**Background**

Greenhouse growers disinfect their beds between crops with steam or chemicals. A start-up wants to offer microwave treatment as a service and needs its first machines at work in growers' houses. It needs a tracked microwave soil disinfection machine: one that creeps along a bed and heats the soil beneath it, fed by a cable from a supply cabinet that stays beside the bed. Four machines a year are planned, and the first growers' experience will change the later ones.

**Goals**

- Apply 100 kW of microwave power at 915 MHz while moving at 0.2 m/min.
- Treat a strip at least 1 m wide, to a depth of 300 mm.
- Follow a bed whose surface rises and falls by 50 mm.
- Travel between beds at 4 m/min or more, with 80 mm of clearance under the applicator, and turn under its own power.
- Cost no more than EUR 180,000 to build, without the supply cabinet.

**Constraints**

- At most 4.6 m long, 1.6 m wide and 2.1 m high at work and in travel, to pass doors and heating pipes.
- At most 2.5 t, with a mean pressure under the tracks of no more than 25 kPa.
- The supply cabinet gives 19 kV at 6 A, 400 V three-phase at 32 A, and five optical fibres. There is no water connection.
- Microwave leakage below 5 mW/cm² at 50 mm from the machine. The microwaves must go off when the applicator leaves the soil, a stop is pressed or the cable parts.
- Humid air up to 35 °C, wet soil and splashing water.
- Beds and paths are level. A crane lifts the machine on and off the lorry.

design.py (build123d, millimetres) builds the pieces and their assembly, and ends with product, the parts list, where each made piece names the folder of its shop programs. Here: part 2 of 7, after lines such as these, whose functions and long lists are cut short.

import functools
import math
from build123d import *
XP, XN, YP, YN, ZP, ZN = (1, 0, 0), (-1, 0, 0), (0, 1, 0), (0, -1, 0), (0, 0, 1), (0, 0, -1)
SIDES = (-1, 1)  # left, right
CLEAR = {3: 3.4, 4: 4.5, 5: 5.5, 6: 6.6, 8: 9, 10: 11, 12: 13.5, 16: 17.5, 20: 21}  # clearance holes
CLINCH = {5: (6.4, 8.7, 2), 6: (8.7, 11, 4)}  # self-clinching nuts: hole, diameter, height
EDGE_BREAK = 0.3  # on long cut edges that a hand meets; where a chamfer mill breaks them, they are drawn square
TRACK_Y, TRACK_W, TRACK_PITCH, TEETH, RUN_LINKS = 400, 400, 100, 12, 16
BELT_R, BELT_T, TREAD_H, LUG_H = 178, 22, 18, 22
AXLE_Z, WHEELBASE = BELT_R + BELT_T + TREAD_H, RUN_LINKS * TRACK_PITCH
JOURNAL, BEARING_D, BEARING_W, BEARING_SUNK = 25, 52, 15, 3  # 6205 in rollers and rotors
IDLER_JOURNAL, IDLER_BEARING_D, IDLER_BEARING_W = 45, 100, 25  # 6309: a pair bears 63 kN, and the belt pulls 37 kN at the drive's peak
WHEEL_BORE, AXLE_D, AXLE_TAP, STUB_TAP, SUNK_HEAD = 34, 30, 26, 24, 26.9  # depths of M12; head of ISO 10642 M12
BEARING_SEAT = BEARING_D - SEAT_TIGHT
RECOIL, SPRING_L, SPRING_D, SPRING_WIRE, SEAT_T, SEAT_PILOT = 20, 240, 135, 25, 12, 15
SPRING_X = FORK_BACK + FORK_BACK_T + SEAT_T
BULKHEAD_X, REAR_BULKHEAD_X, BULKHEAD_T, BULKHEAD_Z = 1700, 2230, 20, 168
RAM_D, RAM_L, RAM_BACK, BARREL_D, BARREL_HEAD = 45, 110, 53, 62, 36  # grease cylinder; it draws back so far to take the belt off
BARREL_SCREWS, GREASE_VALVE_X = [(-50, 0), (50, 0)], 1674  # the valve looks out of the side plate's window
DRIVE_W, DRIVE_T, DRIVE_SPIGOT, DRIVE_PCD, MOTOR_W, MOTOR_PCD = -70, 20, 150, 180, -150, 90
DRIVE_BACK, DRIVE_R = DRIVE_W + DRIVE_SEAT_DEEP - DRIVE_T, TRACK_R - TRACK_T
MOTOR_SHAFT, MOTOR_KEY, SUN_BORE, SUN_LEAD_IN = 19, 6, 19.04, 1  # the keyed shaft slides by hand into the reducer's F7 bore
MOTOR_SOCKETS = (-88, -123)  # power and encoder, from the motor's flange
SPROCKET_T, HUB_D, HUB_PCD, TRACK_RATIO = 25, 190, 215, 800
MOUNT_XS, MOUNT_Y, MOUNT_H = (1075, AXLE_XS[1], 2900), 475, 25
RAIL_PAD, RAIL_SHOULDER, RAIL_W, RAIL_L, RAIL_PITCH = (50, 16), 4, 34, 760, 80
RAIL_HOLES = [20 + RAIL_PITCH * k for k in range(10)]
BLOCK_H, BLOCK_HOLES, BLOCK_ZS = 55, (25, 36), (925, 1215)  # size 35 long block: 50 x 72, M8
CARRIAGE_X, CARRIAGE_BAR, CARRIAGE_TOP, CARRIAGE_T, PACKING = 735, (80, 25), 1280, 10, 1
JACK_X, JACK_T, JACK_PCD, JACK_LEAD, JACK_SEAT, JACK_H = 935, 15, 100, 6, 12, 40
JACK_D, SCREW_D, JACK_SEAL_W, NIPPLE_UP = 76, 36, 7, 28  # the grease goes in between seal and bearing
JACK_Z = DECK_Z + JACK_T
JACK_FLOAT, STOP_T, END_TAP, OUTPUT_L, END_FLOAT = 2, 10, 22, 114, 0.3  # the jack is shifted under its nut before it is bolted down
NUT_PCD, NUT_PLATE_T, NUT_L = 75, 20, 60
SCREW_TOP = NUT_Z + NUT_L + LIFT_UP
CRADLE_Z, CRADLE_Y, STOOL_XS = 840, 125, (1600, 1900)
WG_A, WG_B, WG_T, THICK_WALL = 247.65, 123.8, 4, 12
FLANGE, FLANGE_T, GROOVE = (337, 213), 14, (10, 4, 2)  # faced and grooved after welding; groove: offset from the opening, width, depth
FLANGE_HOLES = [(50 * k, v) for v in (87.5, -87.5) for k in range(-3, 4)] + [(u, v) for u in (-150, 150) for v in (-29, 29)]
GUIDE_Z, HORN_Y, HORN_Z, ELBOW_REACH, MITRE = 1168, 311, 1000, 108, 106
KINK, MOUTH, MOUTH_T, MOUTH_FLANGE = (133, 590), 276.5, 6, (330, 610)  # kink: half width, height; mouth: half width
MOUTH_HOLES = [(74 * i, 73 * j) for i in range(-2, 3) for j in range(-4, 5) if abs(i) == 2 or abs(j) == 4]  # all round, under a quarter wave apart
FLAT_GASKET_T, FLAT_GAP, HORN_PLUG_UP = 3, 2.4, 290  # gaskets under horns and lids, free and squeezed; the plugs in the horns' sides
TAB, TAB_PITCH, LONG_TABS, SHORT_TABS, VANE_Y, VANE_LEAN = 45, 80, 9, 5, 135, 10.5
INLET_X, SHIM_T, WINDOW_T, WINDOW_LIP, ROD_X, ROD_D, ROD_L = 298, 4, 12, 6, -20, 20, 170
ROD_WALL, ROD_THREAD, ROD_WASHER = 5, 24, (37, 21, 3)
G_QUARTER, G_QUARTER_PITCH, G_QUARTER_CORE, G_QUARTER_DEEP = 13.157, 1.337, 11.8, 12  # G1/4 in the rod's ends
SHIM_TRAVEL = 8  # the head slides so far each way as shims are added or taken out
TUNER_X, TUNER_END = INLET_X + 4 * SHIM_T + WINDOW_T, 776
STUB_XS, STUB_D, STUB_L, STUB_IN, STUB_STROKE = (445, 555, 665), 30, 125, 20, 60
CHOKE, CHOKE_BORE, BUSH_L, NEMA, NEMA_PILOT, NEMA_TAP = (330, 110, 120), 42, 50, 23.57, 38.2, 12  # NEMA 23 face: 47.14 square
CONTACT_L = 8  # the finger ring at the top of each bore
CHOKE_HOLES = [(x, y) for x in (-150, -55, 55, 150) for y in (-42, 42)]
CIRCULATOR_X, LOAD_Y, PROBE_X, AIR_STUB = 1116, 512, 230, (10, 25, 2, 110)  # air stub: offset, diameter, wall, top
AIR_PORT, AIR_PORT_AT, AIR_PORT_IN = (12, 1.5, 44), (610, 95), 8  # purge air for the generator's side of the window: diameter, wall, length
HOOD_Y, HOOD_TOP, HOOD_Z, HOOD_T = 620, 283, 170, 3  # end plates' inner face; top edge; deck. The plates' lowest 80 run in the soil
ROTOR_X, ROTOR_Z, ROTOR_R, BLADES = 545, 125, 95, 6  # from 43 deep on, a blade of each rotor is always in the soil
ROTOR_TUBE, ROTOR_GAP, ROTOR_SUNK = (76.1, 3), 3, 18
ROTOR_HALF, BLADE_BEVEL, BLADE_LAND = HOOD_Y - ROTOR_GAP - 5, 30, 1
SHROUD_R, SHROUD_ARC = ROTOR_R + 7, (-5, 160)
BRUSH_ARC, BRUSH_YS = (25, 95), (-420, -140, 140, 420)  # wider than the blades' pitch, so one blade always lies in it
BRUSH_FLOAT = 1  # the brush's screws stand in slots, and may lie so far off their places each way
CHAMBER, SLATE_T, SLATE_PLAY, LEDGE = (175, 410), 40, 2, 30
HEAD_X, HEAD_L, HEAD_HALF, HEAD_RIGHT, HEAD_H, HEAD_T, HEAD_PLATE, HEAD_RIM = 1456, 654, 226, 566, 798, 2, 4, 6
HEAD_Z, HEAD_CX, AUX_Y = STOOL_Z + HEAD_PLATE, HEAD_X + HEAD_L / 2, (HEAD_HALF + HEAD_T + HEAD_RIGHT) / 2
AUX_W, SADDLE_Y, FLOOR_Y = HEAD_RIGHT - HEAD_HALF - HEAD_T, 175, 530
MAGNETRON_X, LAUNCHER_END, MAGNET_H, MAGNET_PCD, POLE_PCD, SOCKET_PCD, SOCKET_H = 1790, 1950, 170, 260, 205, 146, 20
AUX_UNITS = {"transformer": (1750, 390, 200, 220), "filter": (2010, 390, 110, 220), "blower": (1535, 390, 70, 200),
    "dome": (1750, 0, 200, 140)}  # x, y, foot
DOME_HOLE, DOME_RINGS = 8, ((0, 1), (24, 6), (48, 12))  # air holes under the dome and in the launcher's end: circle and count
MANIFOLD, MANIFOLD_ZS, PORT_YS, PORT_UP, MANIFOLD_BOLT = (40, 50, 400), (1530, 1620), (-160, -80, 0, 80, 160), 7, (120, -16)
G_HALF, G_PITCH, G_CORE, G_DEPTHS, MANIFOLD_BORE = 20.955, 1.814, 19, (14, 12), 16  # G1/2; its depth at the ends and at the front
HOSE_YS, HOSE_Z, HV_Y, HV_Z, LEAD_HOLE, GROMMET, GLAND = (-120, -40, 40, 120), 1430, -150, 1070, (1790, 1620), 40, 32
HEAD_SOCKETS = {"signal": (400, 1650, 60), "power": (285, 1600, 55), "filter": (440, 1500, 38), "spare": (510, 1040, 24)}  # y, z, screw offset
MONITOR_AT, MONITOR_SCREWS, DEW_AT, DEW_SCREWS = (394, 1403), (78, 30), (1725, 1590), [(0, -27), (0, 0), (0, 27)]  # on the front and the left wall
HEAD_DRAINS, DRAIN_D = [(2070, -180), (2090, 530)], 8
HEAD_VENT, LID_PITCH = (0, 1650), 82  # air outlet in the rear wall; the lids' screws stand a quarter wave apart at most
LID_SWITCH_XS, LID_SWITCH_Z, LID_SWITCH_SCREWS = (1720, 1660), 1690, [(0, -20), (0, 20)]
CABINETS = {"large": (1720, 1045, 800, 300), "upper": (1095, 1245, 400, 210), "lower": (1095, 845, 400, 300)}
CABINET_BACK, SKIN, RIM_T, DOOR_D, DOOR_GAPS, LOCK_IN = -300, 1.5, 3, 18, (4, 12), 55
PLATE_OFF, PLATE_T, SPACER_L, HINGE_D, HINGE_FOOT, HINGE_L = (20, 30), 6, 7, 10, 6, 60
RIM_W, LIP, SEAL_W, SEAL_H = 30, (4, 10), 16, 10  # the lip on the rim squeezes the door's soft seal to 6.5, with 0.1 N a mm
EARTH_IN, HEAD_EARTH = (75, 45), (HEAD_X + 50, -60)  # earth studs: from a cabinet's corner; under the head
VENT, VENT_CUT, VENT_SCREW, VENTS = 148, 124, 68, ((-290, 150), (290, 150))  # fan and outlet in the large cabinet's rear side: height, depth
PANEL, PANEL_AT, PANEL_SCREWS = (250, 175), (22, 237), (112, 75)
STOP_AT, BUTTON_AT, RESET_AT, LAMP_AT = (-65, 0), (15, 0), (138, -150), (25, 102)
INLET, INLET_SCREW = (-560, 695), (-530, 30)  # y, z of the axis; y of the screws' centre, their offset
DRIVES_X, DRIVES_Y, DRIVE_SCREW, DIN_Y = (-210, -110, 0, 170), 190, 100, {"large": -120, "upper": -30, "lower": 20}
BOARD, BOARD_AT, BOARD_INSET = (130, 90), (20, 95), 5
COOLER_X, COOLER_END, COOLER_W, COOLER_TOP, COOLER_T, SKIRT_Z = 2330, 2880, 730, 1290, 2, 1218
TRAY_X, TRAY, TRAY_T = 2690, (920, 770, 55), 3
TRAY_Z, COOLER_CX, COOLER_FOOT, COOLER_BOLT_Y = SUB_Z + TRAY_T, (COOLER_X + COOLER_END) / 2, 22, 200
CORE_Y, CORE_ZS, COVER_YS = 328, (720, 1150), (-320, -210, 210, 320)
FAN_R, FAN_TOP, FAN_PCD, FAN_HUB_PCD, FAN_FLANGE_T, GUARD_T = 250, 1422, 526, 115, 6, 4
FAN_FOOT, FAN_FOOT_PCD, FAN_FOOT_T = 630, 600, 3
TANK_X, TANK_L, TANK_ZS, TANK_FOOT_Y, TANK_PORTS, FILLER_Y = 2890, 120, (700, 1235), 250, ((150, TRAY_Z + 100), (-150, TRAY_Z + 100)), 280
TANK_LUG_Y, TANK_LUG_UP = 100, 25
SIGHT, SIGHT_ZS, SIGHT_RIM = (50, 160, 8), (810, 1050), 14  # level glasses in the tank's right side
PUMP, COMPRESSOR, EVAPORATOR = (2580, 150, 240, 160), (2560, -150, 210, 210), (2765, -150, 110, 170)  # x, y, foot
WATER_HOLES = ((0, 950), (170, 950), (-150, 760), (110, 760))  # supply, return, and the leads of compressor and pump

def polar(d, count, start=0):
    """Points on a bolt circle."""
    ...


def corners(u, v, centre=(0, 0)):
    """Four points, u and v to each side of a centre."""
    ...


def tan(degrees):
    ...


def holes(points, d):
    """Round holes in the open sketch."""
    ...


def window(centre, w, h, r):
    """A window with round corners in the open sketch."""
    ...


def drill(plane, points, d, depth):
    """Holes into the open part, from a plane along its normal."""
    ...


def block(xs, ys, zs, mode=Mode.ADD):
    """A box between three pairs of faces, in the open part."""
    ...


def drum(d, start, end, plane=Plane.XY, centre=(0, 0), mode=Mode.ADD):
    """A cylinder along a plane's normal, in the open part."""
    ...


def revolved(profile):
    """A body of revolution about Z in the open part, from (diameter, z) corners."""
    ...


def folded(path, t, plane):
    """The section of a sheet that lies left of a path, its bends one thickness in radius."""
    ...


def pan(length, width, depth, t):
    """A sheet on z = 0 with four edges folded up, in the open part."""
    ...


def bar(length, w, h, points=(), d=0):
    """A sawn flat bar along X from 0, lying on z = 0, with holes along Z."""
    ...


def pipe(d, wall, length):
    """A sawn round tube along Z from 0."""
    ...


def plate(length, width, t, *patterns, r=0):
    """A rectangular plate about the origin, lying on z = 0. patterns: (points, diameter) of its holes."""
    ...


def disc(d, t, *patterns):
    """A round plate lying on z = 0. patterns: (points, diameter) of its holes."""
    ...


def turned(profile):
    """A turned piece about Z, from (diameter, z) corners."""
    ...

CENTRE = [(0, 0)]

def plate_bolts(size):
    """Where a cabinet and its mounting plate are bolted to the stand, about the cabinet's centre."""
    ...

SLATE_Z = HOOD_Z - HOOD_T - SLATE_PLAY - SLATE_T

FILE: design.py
def make_chamber_wall():
    """Hangs from z = 0, with a ledge for the slate"""
    drop = HOOD_Z - SLATE_Z
    with BuildPart() as part:
        extrude(folded([(0, 0), (0, -drop), (LEDGE, -drop)], HOOD_T, Plane.XZ), amount=HOOD_Y, both=True)
    return part.part


BRUSH_WAY = (*polar(2, 1, sum(BRUSH_ARC) / 2)[0], 0)
BRUSH_SEAT = Plane(Vector(BRUSH_WAY) * (SHROUD_R + HOOD_T), x_dir=ZP, z_dir=BRUSH_WAY)
BRUSH_SCREWS = [(y, 0) for y in BRUSH_YS]


def rotor_shell(inside, outside, arc, half):
    """A shell about the rotor's axis, Z, in the open part."""
    u, v = polar(2, 1, arc[0])[0]
    with BuildSketch(Plane((0, 0, 0), x_dir=(u, v, 0), z_dir=(v, -u, 0))) as sketch:
        with Locations(((inside + outside) / 2, 0)):
            Rectangle(outside - inside, 2 * half)
    revolve(sketch.sketch, Axis.Z, arc[1] - arc[0])


def make_rotor_shroud():
    with BuildPart() as part:
        rotor_shell(SHROUD_R, SHROUD_R + HOOD_T, SHROUD_ARC, HOOD_Y)
        with BuildSketch(BRUSH_SEAT):
            with Locations(*BRUSH_SCREWS):
                SlotCenterToCenter(2 * BRUSH_FLOAT, CLEAR[5])
        extrude(amount=-2 * HOOD_T, mode=Mode.SUBTRACT)
    return part.part


def make_rotor_tube():
    return pipe(*ROTOR_TUBE, 2 * ROTOR_HALF)


def make_rotor_disc():
    """Slotted half way for the blades, which are notched for the other half."""
    with BuildPart() as part:
        with BuildSketch():
            Circle(ROTOR_R)
            holes(CENTRE, ROTOR_TUBE[0] + 0.4)
            with PolarLocations(ROTOR_R, BLADES):
                Rectangle(BLADE[1], BLADE_SLOT, mode=Mode.SUBTRACT)
        extrude(amount=HOOD_T)
    return part.part


BLADE, BLADE_SLOT = (2 * ROTOR_HALF, ROTOR_R - ROTOR_TUBE[0] / 2), HOOD_T + 0.4


def make_rotor_blade():
    """Along X, its root on y = 0, its tip bevelled."""
    run = (HOOD_T - BLADE_LAND) / tan(BLADE_BEVEL)
    with BuildPart() as part:
        with BuildSketch(Plane.YZ):
            Polygon((0, 0), (BLADE[1], 0), (BLADE[1], BLADE_LAND), (BLADE[1] - run, HOOD_T), (0, HOOD_T), align=None)
        extrude(amount=BLADE[0])
        with Locations((ROTOR_HALF, 0, 0)):
            Box(BLADE_SLOT, BLADE[1] + 0.4, 2 * HOOD_T, mode=Mode.SUBTRACT)
    return part.part


def make_rotor_hub():
    """Its outer face on z = 0"""
    bore, seat = ROTOR_TUBE[0] - 2 * ROTOR_TUBE[1] - 0.3, -ROTOR_SUNK - BEARING_W
    return turned([(44, -40), (bore - 2, -40), (bore, -39), (bore, -5), (76, -5), (76, 0), (BEARING_D + 2, 0), (BEARING_SEAT, -1),
        (BEARING_SEAT, seat), (44, seat)])


def make_rotor_stub():
    """Its outer face on z = 0, tapped M12, with a shield in the hub's mouth"""
    ring = PACKING - ROTOR_GAP - ROTOR_SUNK
    end = ring - BEARING_W - 4
    return turned([(0, end), (JOURNAL - 2, end), (JOURNAL, end + 1), (JOURNAL, ring), (32, ring), (32, -10), (BEARING_D - 1, -10),
        (BEARING_D - 1, 0), (12, 0), (12, -STUB_TAP), (10.2, -STUB_TAP), (10.2, -STUB_TAP - 6), (0, -STUB_TAP - 9)])


def make_rotor_shim():
    """Picked for thickness, to take up the welded hood's width"""
    return disc(BEARING_D - 1, PACKING, (CENTRE, CLEAR[12]))


# ---------------------------------------------------------------- waveguide


def flange_outline(grow=0, hole=CLEAR[10]):
    RectangleRounded(*FLANGE, 4)
    RectangleRounded(WG_A + 2 * grow, WG_B + 2 * grow, grow, mode=Mode.SUBTRACT) if grow else Rectangle(WG_A, WG_B, mode=Mode.SUBTRACT)
    holes(FLANGE_HOLES, hole)


def gasket_band(width):
    offset = GROOVE[0]
    with BuildSketch() as band:
        for edge, mode in ((offset + width / 2, Mode.ADD), (offset - width / 2, Mode.SUBTRACT)):
            RectangleRounded(WG_A + 2 * edge, WG_B + 2 * edge, edge, mode=mode)
    return band.sketch


def flange(hole):
    """WR975 flange, its grooved face on z = 0."""
    with BuildPart() as part:
        with BuildSketch():
            flange_outline(hole=hole)
        extrude(amount=FLANGE_T)
        extrude(gasket_band(GROOVE[1]), amount=GROOVE[2], mode=Mode.SUBTRACT)
    return part.part


def make_flange():
    return flange(CLEAR[10])


def make_launcher_flange():
    return flange(10)  # tapped M10, so that its bolts are worked from outside the head


def make_shim():
    with BuildPart() as part:
        with BuildSketch():
            flange_outline()
        extrude(amount=SHIM_T)
    return part.part


def make_window_frame():
    with BuildPart() as part:
        with BuildSketch():
            flange_outline(WINDOW_LIP + 0.2)
        extrude(amount=WINDOW_T)
    return part.part


def make_window():
    return plate(WG_A + 2 * WINDOW_LIP, WG_B + 2 * WINDOW_LIP, WINDOW_T, r=WINDOW_LIP)


HORN_FOOT, HORN_TOP, WG_OUT = HOOD_Z + FLAT_GAP + MOUTH_T, HORN_Z - FLANGE_T, WG_B / 2 + WG_T
HORN_EDGE = [(MOUTH, 0), (KINK[0], KINK[1] - HORN_FOOT), (WG_OUT, HORN_TOP - HORN_FOOT)]
VANES = [Pos(0, 0)] + [Pos(s * VANE_Y, 1) * Rot(0, 0, s * VANE_LEAN) for s in SIDES]  # the long vane, then the short ones


def tab_places(count):
    return [TAB_PITCH * (k + 0.5) for k in range(count)]


def make_horn_face():
    """About the middle of the mouth, slotted for the vanes' tabs."""
    with BuildPart() as part:
        with BuildSketch():
            Polygon(*HORN_EDGE, *[(-y, z) for y, z in reversed(HORN_EDGE)], align=None)
            with Locations(*[vane * Pos(0, s) for vane, count in zip(VANES, (LONG_TABS, SHORT_TABS, SHORT_TABS)) for s in tab_places(count)]):
                Rectangle(WG_T + 0.25, TAB + 0.25, mode=Mode.SUBTRACT)
        extrude(amount=WG_T)
    return part.part


FLARE = Vector(*HORN_EDGE[1]) - Vector(*HORN_EDGE[0])
HORN_PLUG = Plane(Vector(*HORN_EDGE[0]) + FLARE * (HORN_PLUG_UP / FLARE.Y), x_dir=ZP, z_dir=(FLARE.Y, -FLARE.X, 0))


def make_horn_side():
    """Tapped M6 for the plug of its probe hole."""
    (y0, _), (y1, z1), _ = HORN_EDGE
    lift = WG_T * (y0 - y1) / math.hypot(y0 - y1, z1)  # the square-cut foot stands on its inner corner
    with BuildPart() as part:
        extrude(folded([(y0 - lift * (y0 - y1) / z1, lift), *HORN_EDGE[1:]], WG_T, Plane.XY), amount=WG_A / 2, both=True)
        drill(HORN_PLUG.offset(1), CENTRE, 6, -WG_T - 2)
    return part.part


def vane(count):
    """Spans the horn from face to face, and shares the power evenly across the mouth."""
    with BuildPart() as part:
        with BuildSketch():
            Rectangle(WG_A, count * TAB_PITCH, align=(Align.CENTER, Align.MIN))
            with Locations(*[(0, s) for s in tab_places(count)]):
                Rectangle(WG_A + 2 * WG_T, TAB)
        extrude(amount=WG_T)
    return part.part


def make_long_vane():
    return vane(LONG_TABS)


def make_short_vane():
    return vane(SHORT_TABS)


def mouth_frame(t):
    with BuildPart() as part:
        with BuildSketch():
            RectangleRounded(*MOUTH_FLANGE, 4)
            Rectangle(WG_A, 2 * (MOUTH - WG_T), mode=Mode.SUBTRACT)
            holes(MOUTH_HOLES, CLEAR[8])
        extrude(amount=t)
    return part.part


def make_mouth_flange():
    return mouth_frame(MOUTH_T)


# An elbow is drawn about the crossing of its axes: in along +x, out along -y.
ELBOW_IN, ELBOW_OUT, WG_IN = FLANGE_T - ELBOW_REACH, HORN_Z + FLANGE_T - GUIDE_Z, WG_B / 2
ELBOW_BACK = [(ELBOW_IN, WG_IN), (WG_IN - MITRE, WG_IN), (WG_IN, WG_IN - MITRE), (WG_IN, ELBOW_OUT)]
MITRE_OUT = 2 * WG_IN - MITRE + WG_T * math.sqrt(2)  # x + y on the mitre's outer face


def make_elbow_cheek():
    with BuildPart() as part:
        with BuildSketch():
            Polygon((ELBOW_IN, WG_OUT), (ELBOW_IN, -WG_OUT), (-WG_OUT, -WG_OUT), (-WG_OUT, ELBOW_OUT), (WG_OUT, ELBOW_OUT),
                (WG_OUT, MITRE_OUT - WG_OUT), (MITRE_OUT - WG_OUT, WG_OUT), align=None)
        extrude(amount=WG_T)
    return part.part


def elbow_back(air):
    with BuildPart() as part:
        extrude(folded(ELBOW_BACK, WG_T, Plane.XY), amount=WG_A / 2, both=True)
        if air:
            drill(Plane((AIR_STUB[0], MITRE_OUT - AIR_STUB[0], 0), z_dir=(-1, -1, 0)), CENTRE, 16, WG_T)
    return part.part


def make_elbow_back():
    return elbow_back(True)


def make_load_elbow_back():
    return elbow_back(False)


def make_elbow_throat():
    with BuildPart() as part:
        extrude(folded([(-WG_IN, ELBOW_OUT), (-WG_IN, -WG_IN), (ELBOW_IN, -WG_IN)], WG_T, Plane.XY), amount=WG_A / 2, both=True)
    return part.part


def make_air_stub():
    """Along Z, its foot cut to sit on an elbow's mitre."""
    offset, d, wall, top = AIR_STUB
    with BuildPart() as part:
        with BuildSketch(Plane.XY.offset(-d)):
            Circle(d / 2)
            Circle(d / 2 - wall, mode=Mode.SUBTRACT)
        extrude(amount=d + top - MITRE_OUT + offset)
        split(bisect_by=Plane((0, 0, 0), z_dir=(1, 0, 1)))
    return part.part


TEE_ARM, TEE_STEM, WG_WIDE = HORN_Y - ELBOW_REACH - FLANGE_T, INLET_X - FLANGE_T, WG_A + 2 * WG_T


def make_tee_plate():
    with BuildPart() as part:
        with BuildSketch():
            Rectangle(WG_WIDE, 2 * TEE_ARM)
            Rectangle(TEE_STEM, WG_WIDE, align=(Align.MIN, Align.CENTER))
            holes([(ROD_X, 0)], ROD_D + 0.3)
        extrude(amount=WG_T)
    return part.part


def make_tee_front():
    return plate(2 * TEE_ARM, WG_B, WG_T)


def make_tee_corner():
    with BuildPart() as part:
        extrude(folded([(WG_A / 2, TEE_ARM), (WG_A / 2, WG_A / 2), (TEE_STEM, WG_A / 2)], WG_T, Plane.XY), amount=WG_IN, both=True)
    return part.part


def make_dividing_rod():
    """Water runs through it; M20 outside and G1/4 inside at both ends."""
    with BuildPart() as part:
        add(pipe(ROD_D, ROD_WALL, ROD_L))
        for end, way in ((0, 1), (ROD_L, -1)):
            drill(Plane.XY.offset(end), CENTRE, G_QUARTER, way * G_QUARTER_DEEP)
            drill(Plane.XY.offset(end), CENTRE, G_QUARTER_CORE, way * (G_QUARTER_DEEP + 3))
    return part.part


def make_rod_sleeve():
    return pipe(ROD_D + 5, 2.4, WG_B)  # stands between the splitter's plates, and takes the pull of the rod's nuts


TUNER_L, TUNER_CX = TUNER_END - TUNER_X - 2 * FLANGE_T, (TUNER_X + TUNER_END) / 2


def make_tuner_top():
    return plate(TUNER_L, WG_WIDE, WG_T)


def make_tuner_side():
    return plate(TUNER_L, WG_B, WG_T)


def make_tuner_floor():
    shift = STUB_XS[1] - TUNER_CX
    port = ([(AIR_PORT_AT[0] - TUNER_CX, AIR_PORT_AT[1])], AIR_PORT[0] + 0.3)
    return plate(TUNER_L, WG_WIDE, THICK_WALL, ([(x - TUNER_CX, 0) for x in STUB_XS], STUB_D + 4), ([(x + shift, y) for x, y in CHOKE_HOLES], 8), port)


def make_air_port():
    return pipe(*AIR_PORT)


STUBS = [(x - STUB_XS[1], 0) for x in STUB_XS]
NEMA_HOLES = [p for stub in STUBS for p in corners(NEMA, NEMA, stub)]


def make_choke_block():
    """Its underside on z = 0. Each bore holds a bush, and over it a finger ring that shorts the stub to the guide's wall."""
    with BuildPart() as part:
        Box(*CHOKE, align=(Align.CENTER, Align.CENTER, Align.MIN))
        drill(Plane.XY, STUBS, NEMA_PILOT, CHOKE[2])
        drill(Plane.XY.offset(CHOKE[2] - BUSH_L), STUBS, CHOKE_BORE, BUSH_L)
        drill(Plane.XY, CHOKE_HOLES, CLEAR[8], CHOKE[2])
        drill(Plane.XY, NEMA_HOLES, 5, NEMA_TAP)
        drill(Plane.XY, NEMA_HOLES, 4.2, NEMA_TAP + 3)
    return part.part


def make_stub_bush():
    """Shut in between its seat and the finger ring, with room to grow when warm"""
    d, bore, length = CHOKE_BORE - 0.2, STUB_D + 0.4, BUSH_L - CONTACT_L - 0.3
    return turned([(bore, 0), (d - 1, 0), (d, 0.5), (d, length), (bore, length)])


def make_tuner_stub():
    """Tapped M6 for the actuator's rod"""
    return turned([(6, 0), (STUB_D - 1, 0), (STUB_D, 0.5), (STUB_D, STUB_L - 5), (STUB_D - 3, STUB_L - 1.5), (STUB_D - 10, STUB_L), (0, STUB_L),
        (0, 19.5), (5, 18), (5, 14), (6, 14)])


# ---------------------------------------------------------------- magnetron head

LAUNCHER_X = HEAD_X + HEAD_T + FLANGE_T
LAUNCHER_L, LAUNCHER_CX = LAUNCHER_END - LAUNCHER_X, (LAUNCHER_END + LAUNCHER_X) / 2


def make_launcher_top():
    """About the magnetron's axis"""
    with BuildPart() as part:
        with BuildSketch():
            with Locations((LAUNCHER_CX - MAGNETRON_X, 0)):
                Rectangle(LAUNCHER_L, WG_WIDE)
            holes(CENTRE, 120.3)
            holes(polar(SOCKET_PCD, 6), 6)
            holes(polar(MAGNET_PCD, 4, 45), 8)
        extrude(amount=THICK_WALL)
    return part.part


def dome_holes(x):
    return [(x + u, v) for d, count in DOME_RINGS for u, v in polar(d, count)], DOME_HOLE


def make_launcher_floor():
    """The dome's air comes in under it"""
    return plate(LAUNCHER_L, WG_WIDE, WG_T, dome_holes(MAGNETRON_X - LAUNCHER_CX))


def make_launcher_side():
    return plate(LAUNCHER_L, WG_B, WG_T)


def make_launcher_end():
    """Lets the dome's air and the guide's purge air out into the head"""
    return plate(WG_WIDE, WG_B + 2 * WG_T, WG_T, dome_holes(0))


def shim_slots(points, t):
    """Slots along X for the head's bolts, in the open part."""
    with BuildSketch() as sketch:
        with Locations(*points):
            SlotCenterToCenter(2 * SHIM_TRAVEL, CLEAR[10])
    extrude(sketch.sketch, amount=t, mode=Mode.SUBTRACT)


def make_saddle():
    """Carries the launcher on the head's floor"""
    top, leg, toe = GUIDE_Z - WG_OUT - HEAD_Z - WG_T, 136, SADDLE_Y + 20
    with BuildPart() as part:
        extrude(folded([(-toe, 0), (-leg, 0), (-leg, top), (leg, top), (leg, 0), (toe, 0)], WG_T, Plane.YZ), amount=30, both=True)
        shim_slots([(0, s * SADDLE_Y) for s in SIDES], WG_T)
    return part.part


def make_magnetron_socket():
    with BuildPart() as part:
        revolved([(100.2, -8), (118, -8), (120, -7), (120, 0), (170, 0), (170, SOCKET_H - 1), (168, SOCKET_H), (102.2, SOCKET_H), (100.2, SOCKET_H - 1)])
        drill(Plane.XY, polar(SOCKET_PCD, 6), CLEAR[6], SOCKET_H)
    return part.part


def make_pole_piece():
    return disc(236, 15, (CENTRE, 88.4), (polar(POLE_PCD, 4), CLEAR[8]))


def foot_holes(x, y, length, width):
    """The bolt holes of a bought unit's foot."""
    return corners(length / 2 - 10, width / 2 - 10, (x, y))


AUX_BOLTS = [p for unit in AUX_UNITS.values() for p in foot_holes(*unit)]
HEAD_CY = (HEAD_RIGHT - HEAD_HALF) / 2
STOOL_BOLTS = [(x, y) for x in STOOL_XS for y in (-SADDLE_Y, SADDLE_Y, FLOOR_Y)]


def on_head(points):
    return [(x - HEAD_CX, y - HEAD_CY) for x, y in points]


def make_head_floor():
    with BuildPart() as part:
        add(plate(HEAD_L, HEAD_HALF + HEAD_RIGHT, HEAD_PLATE, (on_head(AUX_BOLTS), CLEAR[6]), (on_head([HEAD_EARTH]), 6),
            (on_head(HEAD_DRAINS), DRAIN_D), r=4))
        shim_slots(on_head(STOOL_BOLTS), HEAD_PLATE)
    return part.part


MANIFOLD_BOLTS = [(s * MANIFOLD_BOLT[0], z + MANIFOLD_BOLT[1]) for z in MANIFOLD_ZS for s in SIDES]
FILTER_D, OUTLET_SCREWS = 56, [(HEAD_VENT[0] + s * HEAD_SOCKETS["filter"][2], HEAD_VENT[1]) for s in SIDES]


def make_magnetron_case():
    """Front, left and rear wall, about the middle of the front wall's foot."""
    front = Plane.YZ.shift_origin((0, 0, -HEAD_Z))
    with BuildPart() as part:
        extrude(folded([(0, HEAD_HALF), (0, -HEAD_HALF), (HEAD_L, -HEAD_HALF), (HEAD_L, HEAD_HALF)], HEAD_T, Plane.XY), amount=HEAD_H)
        with BuildSketch(front):
            with Locations((0, GUIDE_Z)):
                Rectangle(WG_A, WG_B)
        extrude(amount=HEAD_T, mode=Mode.SUBTRACT)
        drill(front, [(u, GUIDE_Z + v) for u, v in FLANGE_HOLES], CLEAR[10], HEAD_T)
        drill(front, MANIFOLD_BOLTS, CLINCH[6][0], HEAD_T)
        drill(front, [(y, HOSE_Z) for y in HOSE_YS], GLAND + 0.5, HEAD_T)
        drill(Plane.XZ.offset(HEAD_HALF), [(DEW_AT[0] - HEAD_X + u, DEW_AT[1] - HEAD_Z + v) for u, v in DEW_SCREWS], CLEAR[5], -HEAD_T)
        for points, d in (([(HV_Y, HV_Z)], GLAND + 0.5), ([HEAD_VENT], FILTER_D), (OUTLET_SCREWS, CLEAR[4])):
            drill(front.offset(HEAD_L - HEAD_T), points, d, HEAD_T)
    return part.part


def socket_screws(kind):
    y, z, offset = HEAD_SOCKETS[kind]
    return [(y, z + s * offset) if kind == "power" else (y + s * offset, z) for s in SIDES]


def make_filament_case():
    """Front, right and rear wall, about the same point as the magnetron case."""
    front, inner = Plane.YZ.shift_origin((0, 0, -HEAD_Z)), HEAD_HALF + HEAD_T
    with BuildPart() as part:
        extrude(folded([(HEAD_L, inner), (HEAD_L, HEAD_RIGHT), (0, HEAD_RIGHT), (0, inner)], HEAD_T, Plane.XY), amount=HEAD_H)
        for kind, (y, z, _) in HEAD_SOCKETS.items():
            drill(front, [(y, z)], FILTER_D if kind == "filter" else 30, HEAD_T)
            drill(front, socket_screws(kind), CLEAR[4], HEAD_T)
        drill(front, corners(*MONITOR_SCREWS, MONITOR_AT), CLEAR[5], HEAD_T)
    return part.part


PARTITION_HOLES = [LEAD_HOLE, (LEAD_HOLE[0] - 120, LEAD_HOLE[1] - 80), (AUX_UNITS["filter"][0], HV_Z + 220), (LEAD_HOLE[0] - 220, LEAD_HOLE[1] - 120)]


def make_head_partition():
    screws = [(x + u, LID_SWITCH_Z + v) for x in LID_SWITCH_XS for u, v in LID_SWITCH_SCREWS]
    patterns = [([(x - HEAD_CX, z - HEAD_Z - HEAD_H / 2) for x, z in points], d) for points, d in ((PARTITION_HOLES, GROMMET), (screws, CLEAR[4]))]
    return plate(HEAD_L, HEAD_H, HEAD_T, *patterns)


def lid_screws(width):
    """Evenly round a lid's edge."""
    along, across = HEAD_L - 28, width - 28
    m, n = math.ceil(along / LID_PITCH), math.ceil(across / LID_PITCH)
    return [(along * (i / m - 0.5), across * (j / n - 0.5)) for i in range(m + 1) for j in range(n + 1) if i in (0, m) or j in (0, n)]


LIDS, RIM_LAND, LID_Z = [(0, 2 * HEAD_HALF), (AUX_Y, AUX_W)], 26, HEAD_Z + HEAD_H + HEAD_RIM + FLAT_GAP


def make_head_rim():
    with BuildPart() as part:
        with BuildSketch():
            RectangleRounded(HEAD_L, HEAD_HALF + HEAD_RIGHT, 4)
            for y, width in LIDS:
                window((0, y - HEAD_CY), HEAD_L - 2 * RIM_LAND, width - 2 * RIM_LAND, 4)
                holes([(u, v + y - HEAD_CY) for u, v in lid_screws(width)], 5)
        extrude(amount=HEAD_RIM)
    return part.part


def make_magnetron_lid():
    return plate(HEAD_L, 2 * HEAD_HALF, HEAD_T, (lid_screws(2 * HEAD_HALF), CLEAR[5]), r=4)


def make_filament_lid():
    return plate(HEAD_L, AUX_W, HEAD_T, (lid_screws(AUX_W), CLEAR[5]), r=4)


def make_manifold():
    """Along Y, its back on x = 0: a long bore with G1/2 at both ends and at five front ports."""
    deep, high, length = MANIFOLD
    with BuildPart() as part:
        block((-deep, 0), (-length / 2, length / 2), (-high / 2, high / 2))
        drill(Plane.XZ.offset(-length / 2), [(-deep / 2, PORT_UP)], MANIFOLD_BORE, length)
        for s in SIDES:
            for d, depth in ((G_CORE, deep / 2), (G_HALF, G_DEPTHS[0])):
                drill(Plane.XZ.offset(s * length / 2), [(-deep / 2, PORT_UP)], d, -s * depth)
        front = Plane.YZ.offset(-deep)
        drill(front, [(y, PORT_UP) for y in PORT_YS], G_CORE, deep / 2)
        drill(front, [(y, PORT_UP) for y in PORT_YS], G_HALF, G_DEPTHS[1])
        drill(front, [(s * MANIFOLD_BOLT[0], MANIFOLD_BOLT[1]) for s in SIDES], CLEAR[6], deep)
    return part.part


# ---------------------------------------------------------------- control cabinets
# Each is drawn about the middle of its back: x to the right, y up, z out toward the door.


def shell_depth(kind):
    return CABINETS[kind][3] - DOOR_D - RIM_T


def cable_holes(kind):
    return [(x, 70 - CABINETS[kind][2] / 2) for x in {"large": range(-230, 251, 80), "upper": range(-50, 92, 47), "lower": (-45, 20, 85)}[kind]]


def earth_hole(kind):
    return tuple(each - CABINETS[kind][2] / 2 for each in EARTH_IN)


INLET_SCREWS = [(CABINET_BACK - y, z - CABINETS["lower"][1]) for y, z in corners(INLET_SCREW[1], INLET_SCREW[1], (INLET_SCREW[0], INLET[1]))]

def cabinet_shell(kind):
    half, deep = CABINETS[kind][2] / 2, shell_depth(kind)
    with BuildPart() as part:
        extrude(folded([(-half, deep), (-half, 0), (half, 0), (half, deep)], SKIN, Plane.XZ), amount=half - SKIN, both=True)
        drill(Plane.XY, plate_bolts(2 * half), CLEAR[8], SKIN)
        drill(Plane.XY, cable_holes(kind), GROMMET, SKIN)
        drill(Plane.XY, [earth_hole(kind)], 6, SKIN)
        if kind == "large":
            wall = Plane.YZ.offset(half - SKIN)
            with BuildSketch(wall):
                with Locations(*VENTS):
                    RectangleRounded(VENT_CUT, VENT_CUT, 2)
            extrude(amount=SKIN, mode=Mode.SUBTRACT)
            drill(wall, [p for vent in VENTS for p in corners(VENT_SCREW, VENT_SCREW, vent)], CLEAR[4], SKIN)
        if kind == "lower":
            wall = Plane.YZ.offset(-half)
            drill(wall, [(v, u) for u, v in INLET_SCREWS], CLEAR[5], SKIN)
            drill(wall, [(INLET[1] - CABINETS[kind][1], CABINET_BACK - INLET_SCREW[0])], 36, SKIN)
    return part.part


def make_large_shell():
    return cabinet_shell("large")


def make_upper_shell():
    return cabinet_shell("upper")


def make_lower_shell():
    return cabinet_shell("lower")


def make_large_cap():
    return plate(CABINETS["large"][2], shell_depth("large"), SKIN)


def make_upper_cap():
    return plate(CABINETS["upper"][2], shell_depth("upper"), SKIN)


def make_lower_cap():
    return plate(CABINETS["lower"][2], shell_depth("lower"), SKIN)


def lock_places(size):
    return [(LOCK_IN - size / 2, v) for v in ((-250, 250) if size == CABINETS["large"][2] else (0,))]


def cabinet_rim(size):
    """Its outer edge is welded to the cabinet behind, and broken in front."""
    with BuildPart() as part:
        with BuildSketch():
            RectangleRounded(size, size, 2)
            window((0, 0), size - 2 * RIM_W, size - 2 * RIM_W, 2)
        extrude(amount=RIM_T)
        chamfer(part.faces().sort_by(Axis.Z)[-1].outer_wire().edges(), EDGE_BREAK)
    return part.part


def make_large_rim():
    return cabinet_rim(CABINETS["large"][2])


def make_small_rim():
    return cabinet_rim(CABINETS["upper"][2])


def make_large_lip():
    return bar(CABINETS["large"][2] - 2 * RIM_W + LIP[0], *LIP)


def make_small_lip():
    return bar(CABINETS["upper"][2] - 2 * RIM_W + LIP[0], *LIP)


DOOR_SHIFT = (DOOR_GAPS[0] - DOOR_GAPS[1]) / 2


def on_door(points):
    """A door is drawn face down, about its own middle."""
    return [(u - DOOR_SHIFT, -v) for u, v in points]


def cabinet_door(kind):
    size = CABINETS[kind][2]
    with BuildPart() as part:
        pan(size - sum(DOOR_GAPS), size - 2 * DOOR_GAPS[0], DOOR_D, SKIN)
        drill(Plane.XY, on_door(lock_places(size)), 22.5, SKIN)
        if kind == "large":
            with BuildSketch():
                with Locations(*on_door([PANEL_AT])):
                    Rectangle(PANEL[0] - 44, PANEL[1] - 44)
            extrude(amount=SKIN, mode=Mode.SUBTRACT)
            drill(Plane.XY, on_door(corners(*PANEL_SCREWS, PANEL_AT)), CLEAR[4], SKIN)
        if kind == "upper":
            drill(Plane.XY, on_door([STOP_AT, BUTTON_AT, RESET_AT, LAMP_AT]), 22.5, SKIN)
    return part.part


def make_large_door():
    return cabinet_door("large")


def make_upper_door():
    return cabinet_door("upper")


def make_lower_door():
    return cabinet_door("lower")


def make_plate_spacer():
    return pipe(18, 4, SPACER_L)


def din_screws(kind):
    return [(PLATE_OFF[0] + s * (CABINETS[kind][2] / 2 - 110), DIN_Y[kind]) for s in SIDES]


DRIVE_SCREWS = [(x, DRIVES_Y + s * DRIVE_SCREW) for x in DRIVES_X for s in SIDES]
BOARD_HOLES = corners(BOARD[0] / 2 - BOARD_INSET, BOARD[1] / 2 - BOARD_INSET)
BOARD_POSTS = [(BOARD_AT[0] + u, BOARD_AT[1] + v) for u, v in BOARD_HOLES]


def mounting_plate(kind, *patterns):
    """Tapped M5 for the 35 mm DIN rail and the drives"""
    size = CABINETS[kind][2]
    with BuildPart() as part:
        with BuildSketch():
            with Locations(PLATE_OFF):
                RectangleRounded(size - 110, size - 130, 4)
            for points, d in ((plate_bolts(size), CLEAR[8]), (din_screws(kind), 5), *patterns):
                holes(points, d)
        extrude(amount=PLATE_T)
    return part.part


def make_large_mounting_plate():
    return mounting_plate("large", (DRIVE_SCREWS, 5))


def make_upper_mounting_plate():
    return mounting_plate("upper", (BOARD_POSTS, 4.2))


def make_lower_mounting_plate():
    return mounting_plate("lower")


def make_tuner_board():
    return plate(*BOARD, 1.6, (BOARD_HOLES, 3.2))


# ---------------------------------------------------------------- cooler

COOLER_BOLTS = [(x, s * COOLER_BOLT_Y) for x in (COOLER_X + COOLER_FOOT, COOLER_END - COOLER_FOOT) for s in SIDES]
TANK_BOLTS = [(TANK_X + TANK_L + 25, s * TANK_FOOT_Y + v) for s in SIDES for v in (-25, 25)]
CHILLER_BOLTS, TANK_LUGS = foot_holes(*COMPRESSOR) + foot_holes(*EVAPORATOR), [(s * TANK_LUG_Y, TANK_ZS[1] + TANK_LUG_UP) for s in SIDES]
COVER_SCREWS = [(x, y) for x in (COOLER_X + 17, COOLER_END - 17) for y in COVER_YS]
FAN_BOLTS = [(u, v) for u, v in polar(FAN_FOOT_PCD, 8) if abs(u) < FAN_R]


def make_cooler_tray():
    with BuildPart() as part:
        pan(*TRAY, TRAY_T)
        for points, size in ((COOLER_BOLTS + TANK_BOLTS + CHILLER_BOLTS, 8), (foot_holes(*PUMP), 6)):
            drill(Plane.XY, [(x - TRAY_X, y) for x, y in points], CLEAR[size], TRAY_T)
    return part.part


def cooler_panel(*patterns):
    """An end of the cooler, its outer face on x = 0, with a foot and a top flange toward +x."""
    high = COOLER_TOP - COOLER_T - TRAY_Z
    with BuildPart() as part:
        extrude(folded([(30, high), (0, high), (0, 0), (40, 0)], COOLER_T, Plane.XZ), amount=COOLER_W / 2 - 5, both=True)
        drill(Plane.XY, [(COOLER_FOOT, s * COOLER_BOLT_Y) for s in SIDES], CLEAR[8], COOLER_T)
        drill(Plane.XY.offset(high - COOLER_T), [(COVER_SCREWS[0][0] - COOLER_X, y) for y in COVER_YS], CLINCH[5][0], COOLER_T)
        drill(Plane.YZ, [(s * CORE_Y, z - TRAY_Z) for s in SIDES for z in CORE_ZS], CLEAR[6], COOLER_T)
        for points, d in patterns:
            drill(Plane.YZ, [(y, z - TRAY_Z) for y, z in points], d, COOLER_T)
    return part.part


def make_cooler_front():
    return cooler_panel((WATER_HOLES, GROMMET))


def make_cooler_rear():
    return cooler_panel(([(-y, z) for y, z in TANK_PORTS], 32), (TANK_LUGS, CLEAR[8]))


def make_cooler_cover():
    """Its top face on z = 0."""
    half, drop = COOLER_W / 2, SKIRT_Z - COOLER_TOP
    with BuildPart() as part:
        extrude(folded([(half, drop), (half, 0), (-half, 0), (-half, drop)], COOLER_T, Plane.YZ), amount=(COOLER_END - COOLER_X) / 2, both=True)
        drill(Plane.XY, CENTRE, 2 * FAN_R, -COOLER_T)
        drill(Plane.XY, [(x - COOLER_CX, y) for x, y in COVER_SCREWS], CLEAR[5], -COOLER_T)
        drill(Plane.XY, FAN_BOLTS, CLEAR[6], -COOLER_T)
    return part.part


def make_fan_foot():
    with BuildPart() as part:
        with BuildSketch():
            Circle(FAN_FOOT / 2)
            Rectangle(COOLER_END - COOLER_X, FAN_FOOT + 2, mode=Mode.INTERSECT)
            holes(CENTRE, 2 * FAN_R)
            holes(FAN_BOLTS, CLEAR[6])
        extrude(amount=FAN_FOOT_T)
    return part.part


def make_fan_ring():
    return pipe(2 * (FAN_R + COOLER_T), COOLER_T, FAN_TOP - COOLER_TOP - FAN_FOOT_T)


def make_fan_flange():
    return disc(FAN_PCD + 22, FAN_FLANGE_T, (CENTRE, 2 * FAN_R), (polar(FAN_PCD, 8, 22.5), 6))


TANK_H = TANK_ZS[1] - TANK_ZS[0] - 2 * COOLER_T


def make_tank_shell():
    """Sides and back, about the middle of the open front's foot."""
    half = COOLER_W / 2
    with BuildPart() as part:
        extrude(folded([(COOLER_T, -half), (TANK_L, -half), (TANK_L, half), (COOLER_T, half)], COOLER_T, Plane.XY), amount=TANK_H)
        with BuildSketch(Plane.XZ.offset(-half)):
            with Locations(*[(TANK_L / 2, z - TANK_ZS[0] - COOLER_T) for z in SIGHT_ZS]):
                SlotOverall(SIGHT[1] - 2 * SIGHT_RIM, SIGHT[0] - 2 * SIGHT_RIM, rotation=90)
        extrude(amount=COOLER_T, mode=Mode.SUBTRACT)
    return part.part


def make_tank_front():
    return plate(COOLER_W, TANK_H, COOLER_T, ([(y, z - sum(TANK_ZS) / 2) for y, z in TANK_PORTS], AIR_STUB[1] + 0.3))


def make_tank_floor():
    return plate(TANK_L, COOLER_W, COOLER_T, r=4)


def make_tank_top():
    with BuildPart() as part:
        add(plate(TANK_L, COOLER_W, COOLER_T, ([(0, FILLER_Y)], 56), r=4))
        chamfer(part.faces().sort_by(Axis.Z)[-1].outer_wire().edges(), EDGE_BREAK)
    return part.part


def make_tank_port():
    return pipe(*AIR_STUB[1:3], 60)


def make_tank_neck():
    return pipe(60, 2, 25)


def make_tank_lug():
    """Ties the tank's top to the cooler"""
    with BuildPart() as part:
        extrude(folded([(0, TANK_LUG_UP + 15), (0, 0), (50, 0)], TRAY_T, Plane.XZ), amount=25, both=True)
        drill(Plane.YZ, [(0, TANK_LUG_UP)], CLEAR[8], TRAY_T)
    return part.part


def make_tank_foot():
    """A Z under the tank, about its bolts."""
    top = TANK_ZS[0] - TRAY_Z - TRAY_T
    with BuildPart() as part:
        extrude(folded([(-120, top), (-60, top), (-60, 0), (20, 0)], TRAY_T, Plane.XZ), amount=45, both=True)
        drill(Plane.XY, [(0, -25), (0, 25)], CLEAR[8], TRAY_T)
    return part.part


# ---------------------------------------------------------------- bought parts and units, by their outsides

HEXAGON = {5: (8, 3.5, 4.7), 6: (10, 4, 5.2), 8: (13, 5.3, 6.8), 10: (16, 6.4, 8.4), 12: (18, 7.5, 10.8), 16: (24, 10, 14.8), 20: (30, 12.5, 18)}  # flats, head, nut
CAP_HEAD = {3: (5.5, 2.5), 4: (7, 3), 5: (8.5, 4), 6: (10, 5), 8: (13, 6), 12: (18, 10)}  # diameter, key
NYLON_NUT = {6: 7, 8: 9.2, 10: 11.4}  # height over the insert
BUTTON_HEAD = {5: (9.5, 2.75, 3), 6: (10.5, 3.3, 4), 8: (14, 4.4, 5)}  # diameter, height, key


def hexagon(flats, start, end, mode=Mode.ADD):
    with BuildSketch(Plane.XY.offset(start)) as sketch:
        RegularPolygon(flats / 2, 6, major_radius=False)
    extrude(sketch.sketch, amount=end - start, mode=mode)


@functools.cache
def make_fastener(code):
    """A screw, nut or threaded rod by its standard name."""
    standard, size = code.split()
    d, length = (int(v) for v in (size[1:] + "x0").split("x")[:2])
    with BuildPart() as part:
        if length:
            drum(d, -length, 0)
        if standard == "ISO4017":
            hexagon(HEXAGON[d][0], 0, HEXAGON[d][1])
        elif standard == "ISO4762":
            drum(CAP_HEAD[d][0], 0, d)
            hexagon(CAP_HEAD[d][1], 0.45 * d, d, Mode.SUBTRACT)
        elif standard == "ISO7380":
            head, high, key = BUTTON_HEAD[d]
            revolved([(0, 0), (head, 0), (head, 0.15 * high), (0.9 * head, 0.4 * high), (0.42 * head, high), (0, high)])
            hexagon(key, 0.4 * high, high, Mode.SUBTRACT)
        elif standard == "ISO10642":
            revolved([(0, 0), (2.24 * d, 0), (d, -0.62 * d), (0, -0.62 * d)])
            hexagon(2 * d / 3, -0.35 * d, 0, Mode.SUBTRACT)
        elif standard in ("ISO4032", "ISO4035"):
            high = HEXAGON[d][2] if standard == "ISO4032" else d / 2
            hexagon(HEXAGON[d][0], 0, high)
            drum(d, 0, high, mode=Mode.SUBTRACT)
        elif standard == "ISO7040":
            hexagon(HEXAGON[d][0], 0, HEXAGON[d][2])
            drum(0.9 * HEXAGON[d][0], HEXAGON[d][2], NYLON_NUT[d])
            drum(d, 0, NYLON_NUT[d], mode=Mode.SUBTRACT)
    return part.part


def make_earth_nut():
    with BuildPart() as part:
        revolved([(0, 0), (14.2, 0), (14.2, 1.1), (10, 2), (0, 2)])
        hexagon(10, 0, 6)
        drum(6, 0, 6, mode=Mode.SUBTRACT)
    return part.part


def clinch_nut(size):
    hole, d, high = CLINCH[size]
    return turned([(size, -0.9), (hole, -0.9), (hole, 0), (d, 0), (d, high), (size, high)])


def make_clinch_stud():
    return turned([(0, 0), (6, 0), (6, 19.4), (4.8, 20), (0, 20)])


def make_earth_stud():
    return turned([(0, 0), (15, 0), (15, 2), (6, 2), (6, 16), (0, 16)])


def make_inner_ring():
    return pipe(33.6, (33.6 - JOURNAL) / 2, BEARING_W)


def make_outer_ring():
    return pipe(BEARING_D, (BEARING_D - 33.8) / 2, BEARING_W)


def make_idler_inner_ring():
    return pipe(62.2, (62.2 - IDLER_JOURNAL) / 2, IDLER_BEARING_W)


def make_idler_outer_ring():
    return pipe(IDLER_BEARING_D, (IDLER_BEARING_D - 62.4) / 2, IDLER_BEARING_W)


RAM_X = SPRING_X + SPRING_L + SEAT_T + HEXAGON[20][2]


def make_adjuster_barrel():
    """Its head bears on the bulkhead at z = 0; the valve, which also lets the grease out, points along +x"""
    grease = RAM_X + RAM_L - BULKHEAD_X
    with BuildPart() as part:
        block((-65, 65), (-35, 35), (-BARREL_HEAD, 0))
        drum(BARREL_D, 0, grease + RAM_BACK + 12)
        for d, end in ((19, 92), (6.5, 104)):
            drum(d, 65, end, Plane.YZ, (0, GREASE_VALVE_X - BULKHEAD_X))
        drum(RAM_D + 0.1, -BARREL_HEAD, grease, mode=Mode.SUBTRACT)
        drill(Plane.XY, BARREL_SCREWS, 10, -20)
    return part.part


def make_adjuster_ram():
    """Screwed on the tension rod, where it locks the spring's nut"""
    return turned([(20, 0), (RAM_D, 0), (RAM_D, RAM_L), (0, RAM_L), (0, 32), (20, 32)])


def links(phase):
    """A frame at each link of a belt, y outward; phase 0 is a sprocket hole, 0.5 a tread bar."""
    half = [Pos((k + phase) * TRACK_PITCH - WHEELBASE / 2, 0) for k in range(RUN_LINKS)]
    half += [Pos(WHEELBASE / 2, 0) * Rot(0, 0, -(k + phase) * 360 / TEETH) for k in range(TEETH // 2)]
    return half + [Rot(0, 0, 180) * link for link in half]


def make_track_belt():
    back = BELT_R + BELT_T
    with BuildPart() as part:
        with BuildSketch():
            SlotCenterToCenter(WHEELBASE, 2 * back)
            with Locations(*links(0.5)):
                Polygon((-27, back - 6), (27, back - 6), (17, back + TREAD_H), (-17, back + TREAD_H), align=None)
            SlotCenterToCenter(WHEELBASE, 2 * BELT_R, mode=Mode.SUBTRACT)
        extrude(amount=TRACK_W / 2, both=True)
        with BuildSketch(Plane.XY.offset(20), Plane.XY.offset(-38)):
            with Locations(*links(0.5)):
                Polygon((-10, BELT_R - LUG_H), (10, BELT_R - LUG_H), (19, BELT_R + 4), (-19, BELT_R + 4), align=None)
        extrude(amount=18)
        with BuildSketch():
            with Locations(*[link * Pos(0, BELT_R + BELT_T / 2) for link in links(0)]):
                Rectangle(50, BELT_T + 12)
        extrude(amount=16, both=True, mode=Mode.SUBTRACT)
    return part.part


def make_drive_spindle():
    with BuildPart() as part:
        revolved([(70.1, MOTOR_W), (120, MOTOR_W), (120, DRIVE_BACK), (DRIVE_SPIGOT - 2, DRIVE_BACK), (DRIVE_SPIGOT, DRIVE_BACK + 1),
            (DRIVE_SPIGOT, DRIVE_W), (210, DRIVE_W), (210, -45), (110, -45), (110, 100), (34, 100), (34, MOTOR_W + 4), (70.1, MOTOR_W + 4)])
        drill(Plane.XY.offset(DRIVE_W), polar(DRIVE_PCD, 8, 22.5), 12, 23)
        drill(Plane.XY.offset(MOTOR_W), polar(MOTOR_PCD, 4, 45), 6, 14)
    return part.part


def make_drive_hub():
    with BuildPart() as part:
        face = -SPROCKET_T / 2
        revolved([(110.1, -44.9), (210, -44.9), (210, -35), (240, -35), (240, face), (HUB_D, face), (HUB_D, 118), (HUB_D - 12, 124), (150, 124),
            (146, 132), (0, 132), (0, 101), (110.1, 101)])
        drill(Plane.XY.offset(-35), polar(HUB_PCD, 8), 12, 35 + face)
        hexagon(24, 132, 140)
    return part.part


def make_drive_sun():
    """The reducer's input, with a DIN 6885 keyway; its bore is 1 deeper than the motor's shaft reaches."""
    mouth, floor = -140, -114
    with BuildPart() as part:
        revolved([(SUN_BORE + 2 * SUN_LEAD_IN, mouth), (33.9, mouth), (33.9, 100.9), (0, 100.9), (0, floor), (SUN_BORE, floor), (SUN_BORE, mouth + SUN_LEAD_IN)])
        block((0, 12.3), (-MOTOR_KEY / 2, MOTOR_KEY / 2), (mouth, floor), Mode.SUBTRACT)
    return part.part


def make_track_motor():
    """80 mm servo flange on z = 0, with brake, encoder and two sockets."""
    with BuildPart() as part:
        block((-40, 40), (-40, 40), (-140, 0))
        drum(70, 0, 3)
        drum(76, -170, -140)
        for z in MOTOR_SOCKETS:
            drum(24, 38, 62, Plane.YZ, (0, z))
        drill(Plane.XY.offset(-8), polar(MOTOR_PCD, 4, 45), CLEAR[6], 8)
        with Locations(*[(u * 1.12, v * 1.12, -89) for u, v in polar(MOTOR_PCD, 4, 45)]):
            Box(20, 20, 162, mode=Mode.SUBTRACT)
        drum(19.1, -20, 3, mode=Mode.SUBTRACT)
        drum(44.1, -100.1, -19.9, mode=Mode.SUBTRACT)
    return part.part


def make_track_rotor():
    """With its 19 mm shaft and DIN 6885 key."""
    with BuildPart() as part:
        revolved([(0, -100), (44, -100), (44, -20), (MOTOR_SHAFT, -20), (MOTOR_SHAFT, 35), (0, 35)])
        block((0, 12), (-MOTOR_KEY / 2, MOTOR_KEY / 2), (11, 33))
    return part.part


def make_rubber_mount():
    return turned([(10, 0), (100, 0), (100, 3), (92, 12.5), (100, MOUNT_H - 3), (100, MOUNT_H), (10, MOUNT_H), (10, 14), (0, 14), (0, 11), (10, 11)])


def rail_section(play):
    edge = RAIL_W / 2
    half = [(edge, 0), (edge, 9), (edge - 4, 13), (edge - 4, 17), (edge, 21), (edge, 29)]
    Polygon(*[(y + play, z + play * (z > 28)) for y, z in half], *[(-y - play, z + play * (z > 28)) for y, z in reversed(half)], align=None,
        mode=Mode.SUBTRACT if play else Mode.ADD)


def make_guide_rail():
    with BuildPart() as part:
        with BuildSketch(Plane.YZ):
            rail_section(0)
        extrude(amount=RAIL_L)
        drill(Plane.XY, [(x, 0) for x in RAIL_HOLES], CLEAR[8], 17)
        drill(Plane.XY.offset(17), [(x, 0) for x in RAIL_HOLES], 14, 12)
    return part.part


def make_guide_block():
    with BuildPart() as part:
        with BuildSketch(Plane.YZ):
            with Locations((0, 7.5)):
                Rectangle(70, BLOCK_H - 7.5, align=(Align.CENTER, Align.MIN))
            rail_section(0.05)
        extrude(amount=69, both=True)
        drill(Plane.XY.offset(BLOCK_H - 12), corners(*BLOCK_HOLES[::-1]), 8, 12)
    return part.part


THRUST_W, KEY = 16.25, (8, 7, 50, -105)  # key: width, height, length, lower end
SCREW_END = -JACK_T - OUTPUT_L - END_FLOAT


def make_thrust_cone():
    return turned([(JOURNAL, 1), (34, 1), (44, 13), (36, 13), (36, THRUST_W), (JOURNAL, THRUST_W)])


def make_thrust_cup():
    return turned([(34.1, 0), (BEARING_D, 0), (BEARING_D, 13), (44.1, 13), (34.1, 1)])


def make_jack_seal():
    return pipe(BEARING_D, (BEARING_D - SCREW_D) / 2, JACK_SEAL_W)


def make_grease_nipple():
    with BuildPart() as part:
        revolved([(0, -6), (6, -6), (6, 0), (4.5, 0), (4.5, 6), (6.5, 7.5), (4, 10), (0, 10)])
        hexagon(7, 0, 3.5)
    return part.part


def make_lead_screw():
    """About the jack plate's top, with its machined ends."""
    shoulder, top = JACK_SEAT + THRUST_W, SCREW_TOP - JACK_Z
    keyway = KEY[0] - 0.03  # P9
    with BuildPart() as part:
        revolved([(0, SCREW_END + END_TAP), (12, SCREW_END + END_TAP), (12, SCREW_END), (JOURNAL - 2, SCREW_END), (JOURNAL, SCREW_END + 1),
            (JOURNAL, shoulder),
                  (SCREW_D, shoulder), (SCREW_D, top), (12, top), (12, top - END_TAP), (0, top - END_TAP)])
        block((JOURNAL / 2 - 4, JOURNAL), (-keyway / 2, keyway / 2), (KEY[3], KEY[3] + KEY[2]), Mode.SUBTRACT)
    return part.part


def make_lead_nut():
    with BuildPart() as part:
        revolved([(36.1, 0), (95, 0), (95, 15), (55, 15), (55, NUT_L), (36.1, NUT_L)])
        drill(Plane.XY, polar(NUT_PCD, 6), 8, 15)
    return part.part


def make_jack_key():
    return bar(KEY[1], KEY[0], KEY[2])


def make_lift_gearmotor():
    """Its output flange on z = 0; the motor, with brake and encoder, lies along y."""
    with BuildPart() as part:
        drum(124, -14, 0)
        block((-60, 85), (-60, 70), (-112, -14))
        drum(120, -300, -70, Plane.XZ, (50, -62))
        drum(90, -345, -300, Plane.XZ, (50, -62))
        block((-45, 0), (130, 220), (-100, -24))
        drum(40.1, -112, 0, mode=Mode.SUBTRACT)
        drum(76.2, -74.1, -49.9, mode=Mode.SUBTRACT)
        drill(Plane.XY.offset(-15), polar(JACK_PCD, 4, 45), 8, 15)
    return part.part


def make_lift_output():
    with BuildPart() as part:
        revolved([(JOURNAL + 0.02, -OUTPUT_L), (40, -OUTPUT_L), (40, -74), (76, -74), (76, -50), (40, -50), (40, -4), (JOURNAL + 0.02, -4)])
        block((0, JOURNAL / 2 + 3.3), (-KEY[0] / 2, KEY[0] / 2), (-OUTPUT_L, -4), Mode.SUBTRACT)
    return part.part


def make_lift_switch():
    return turned([(0, -27), (12, -27), (12, 22), (9, 22), (9, 30), (0, 30)])


def make_switch_nut():
    with BuildPart() as part:
        hexagon(17, 0, 4)
        drum(12, 0, 4, mode=Mode.SUBTRACT)
    return part.part
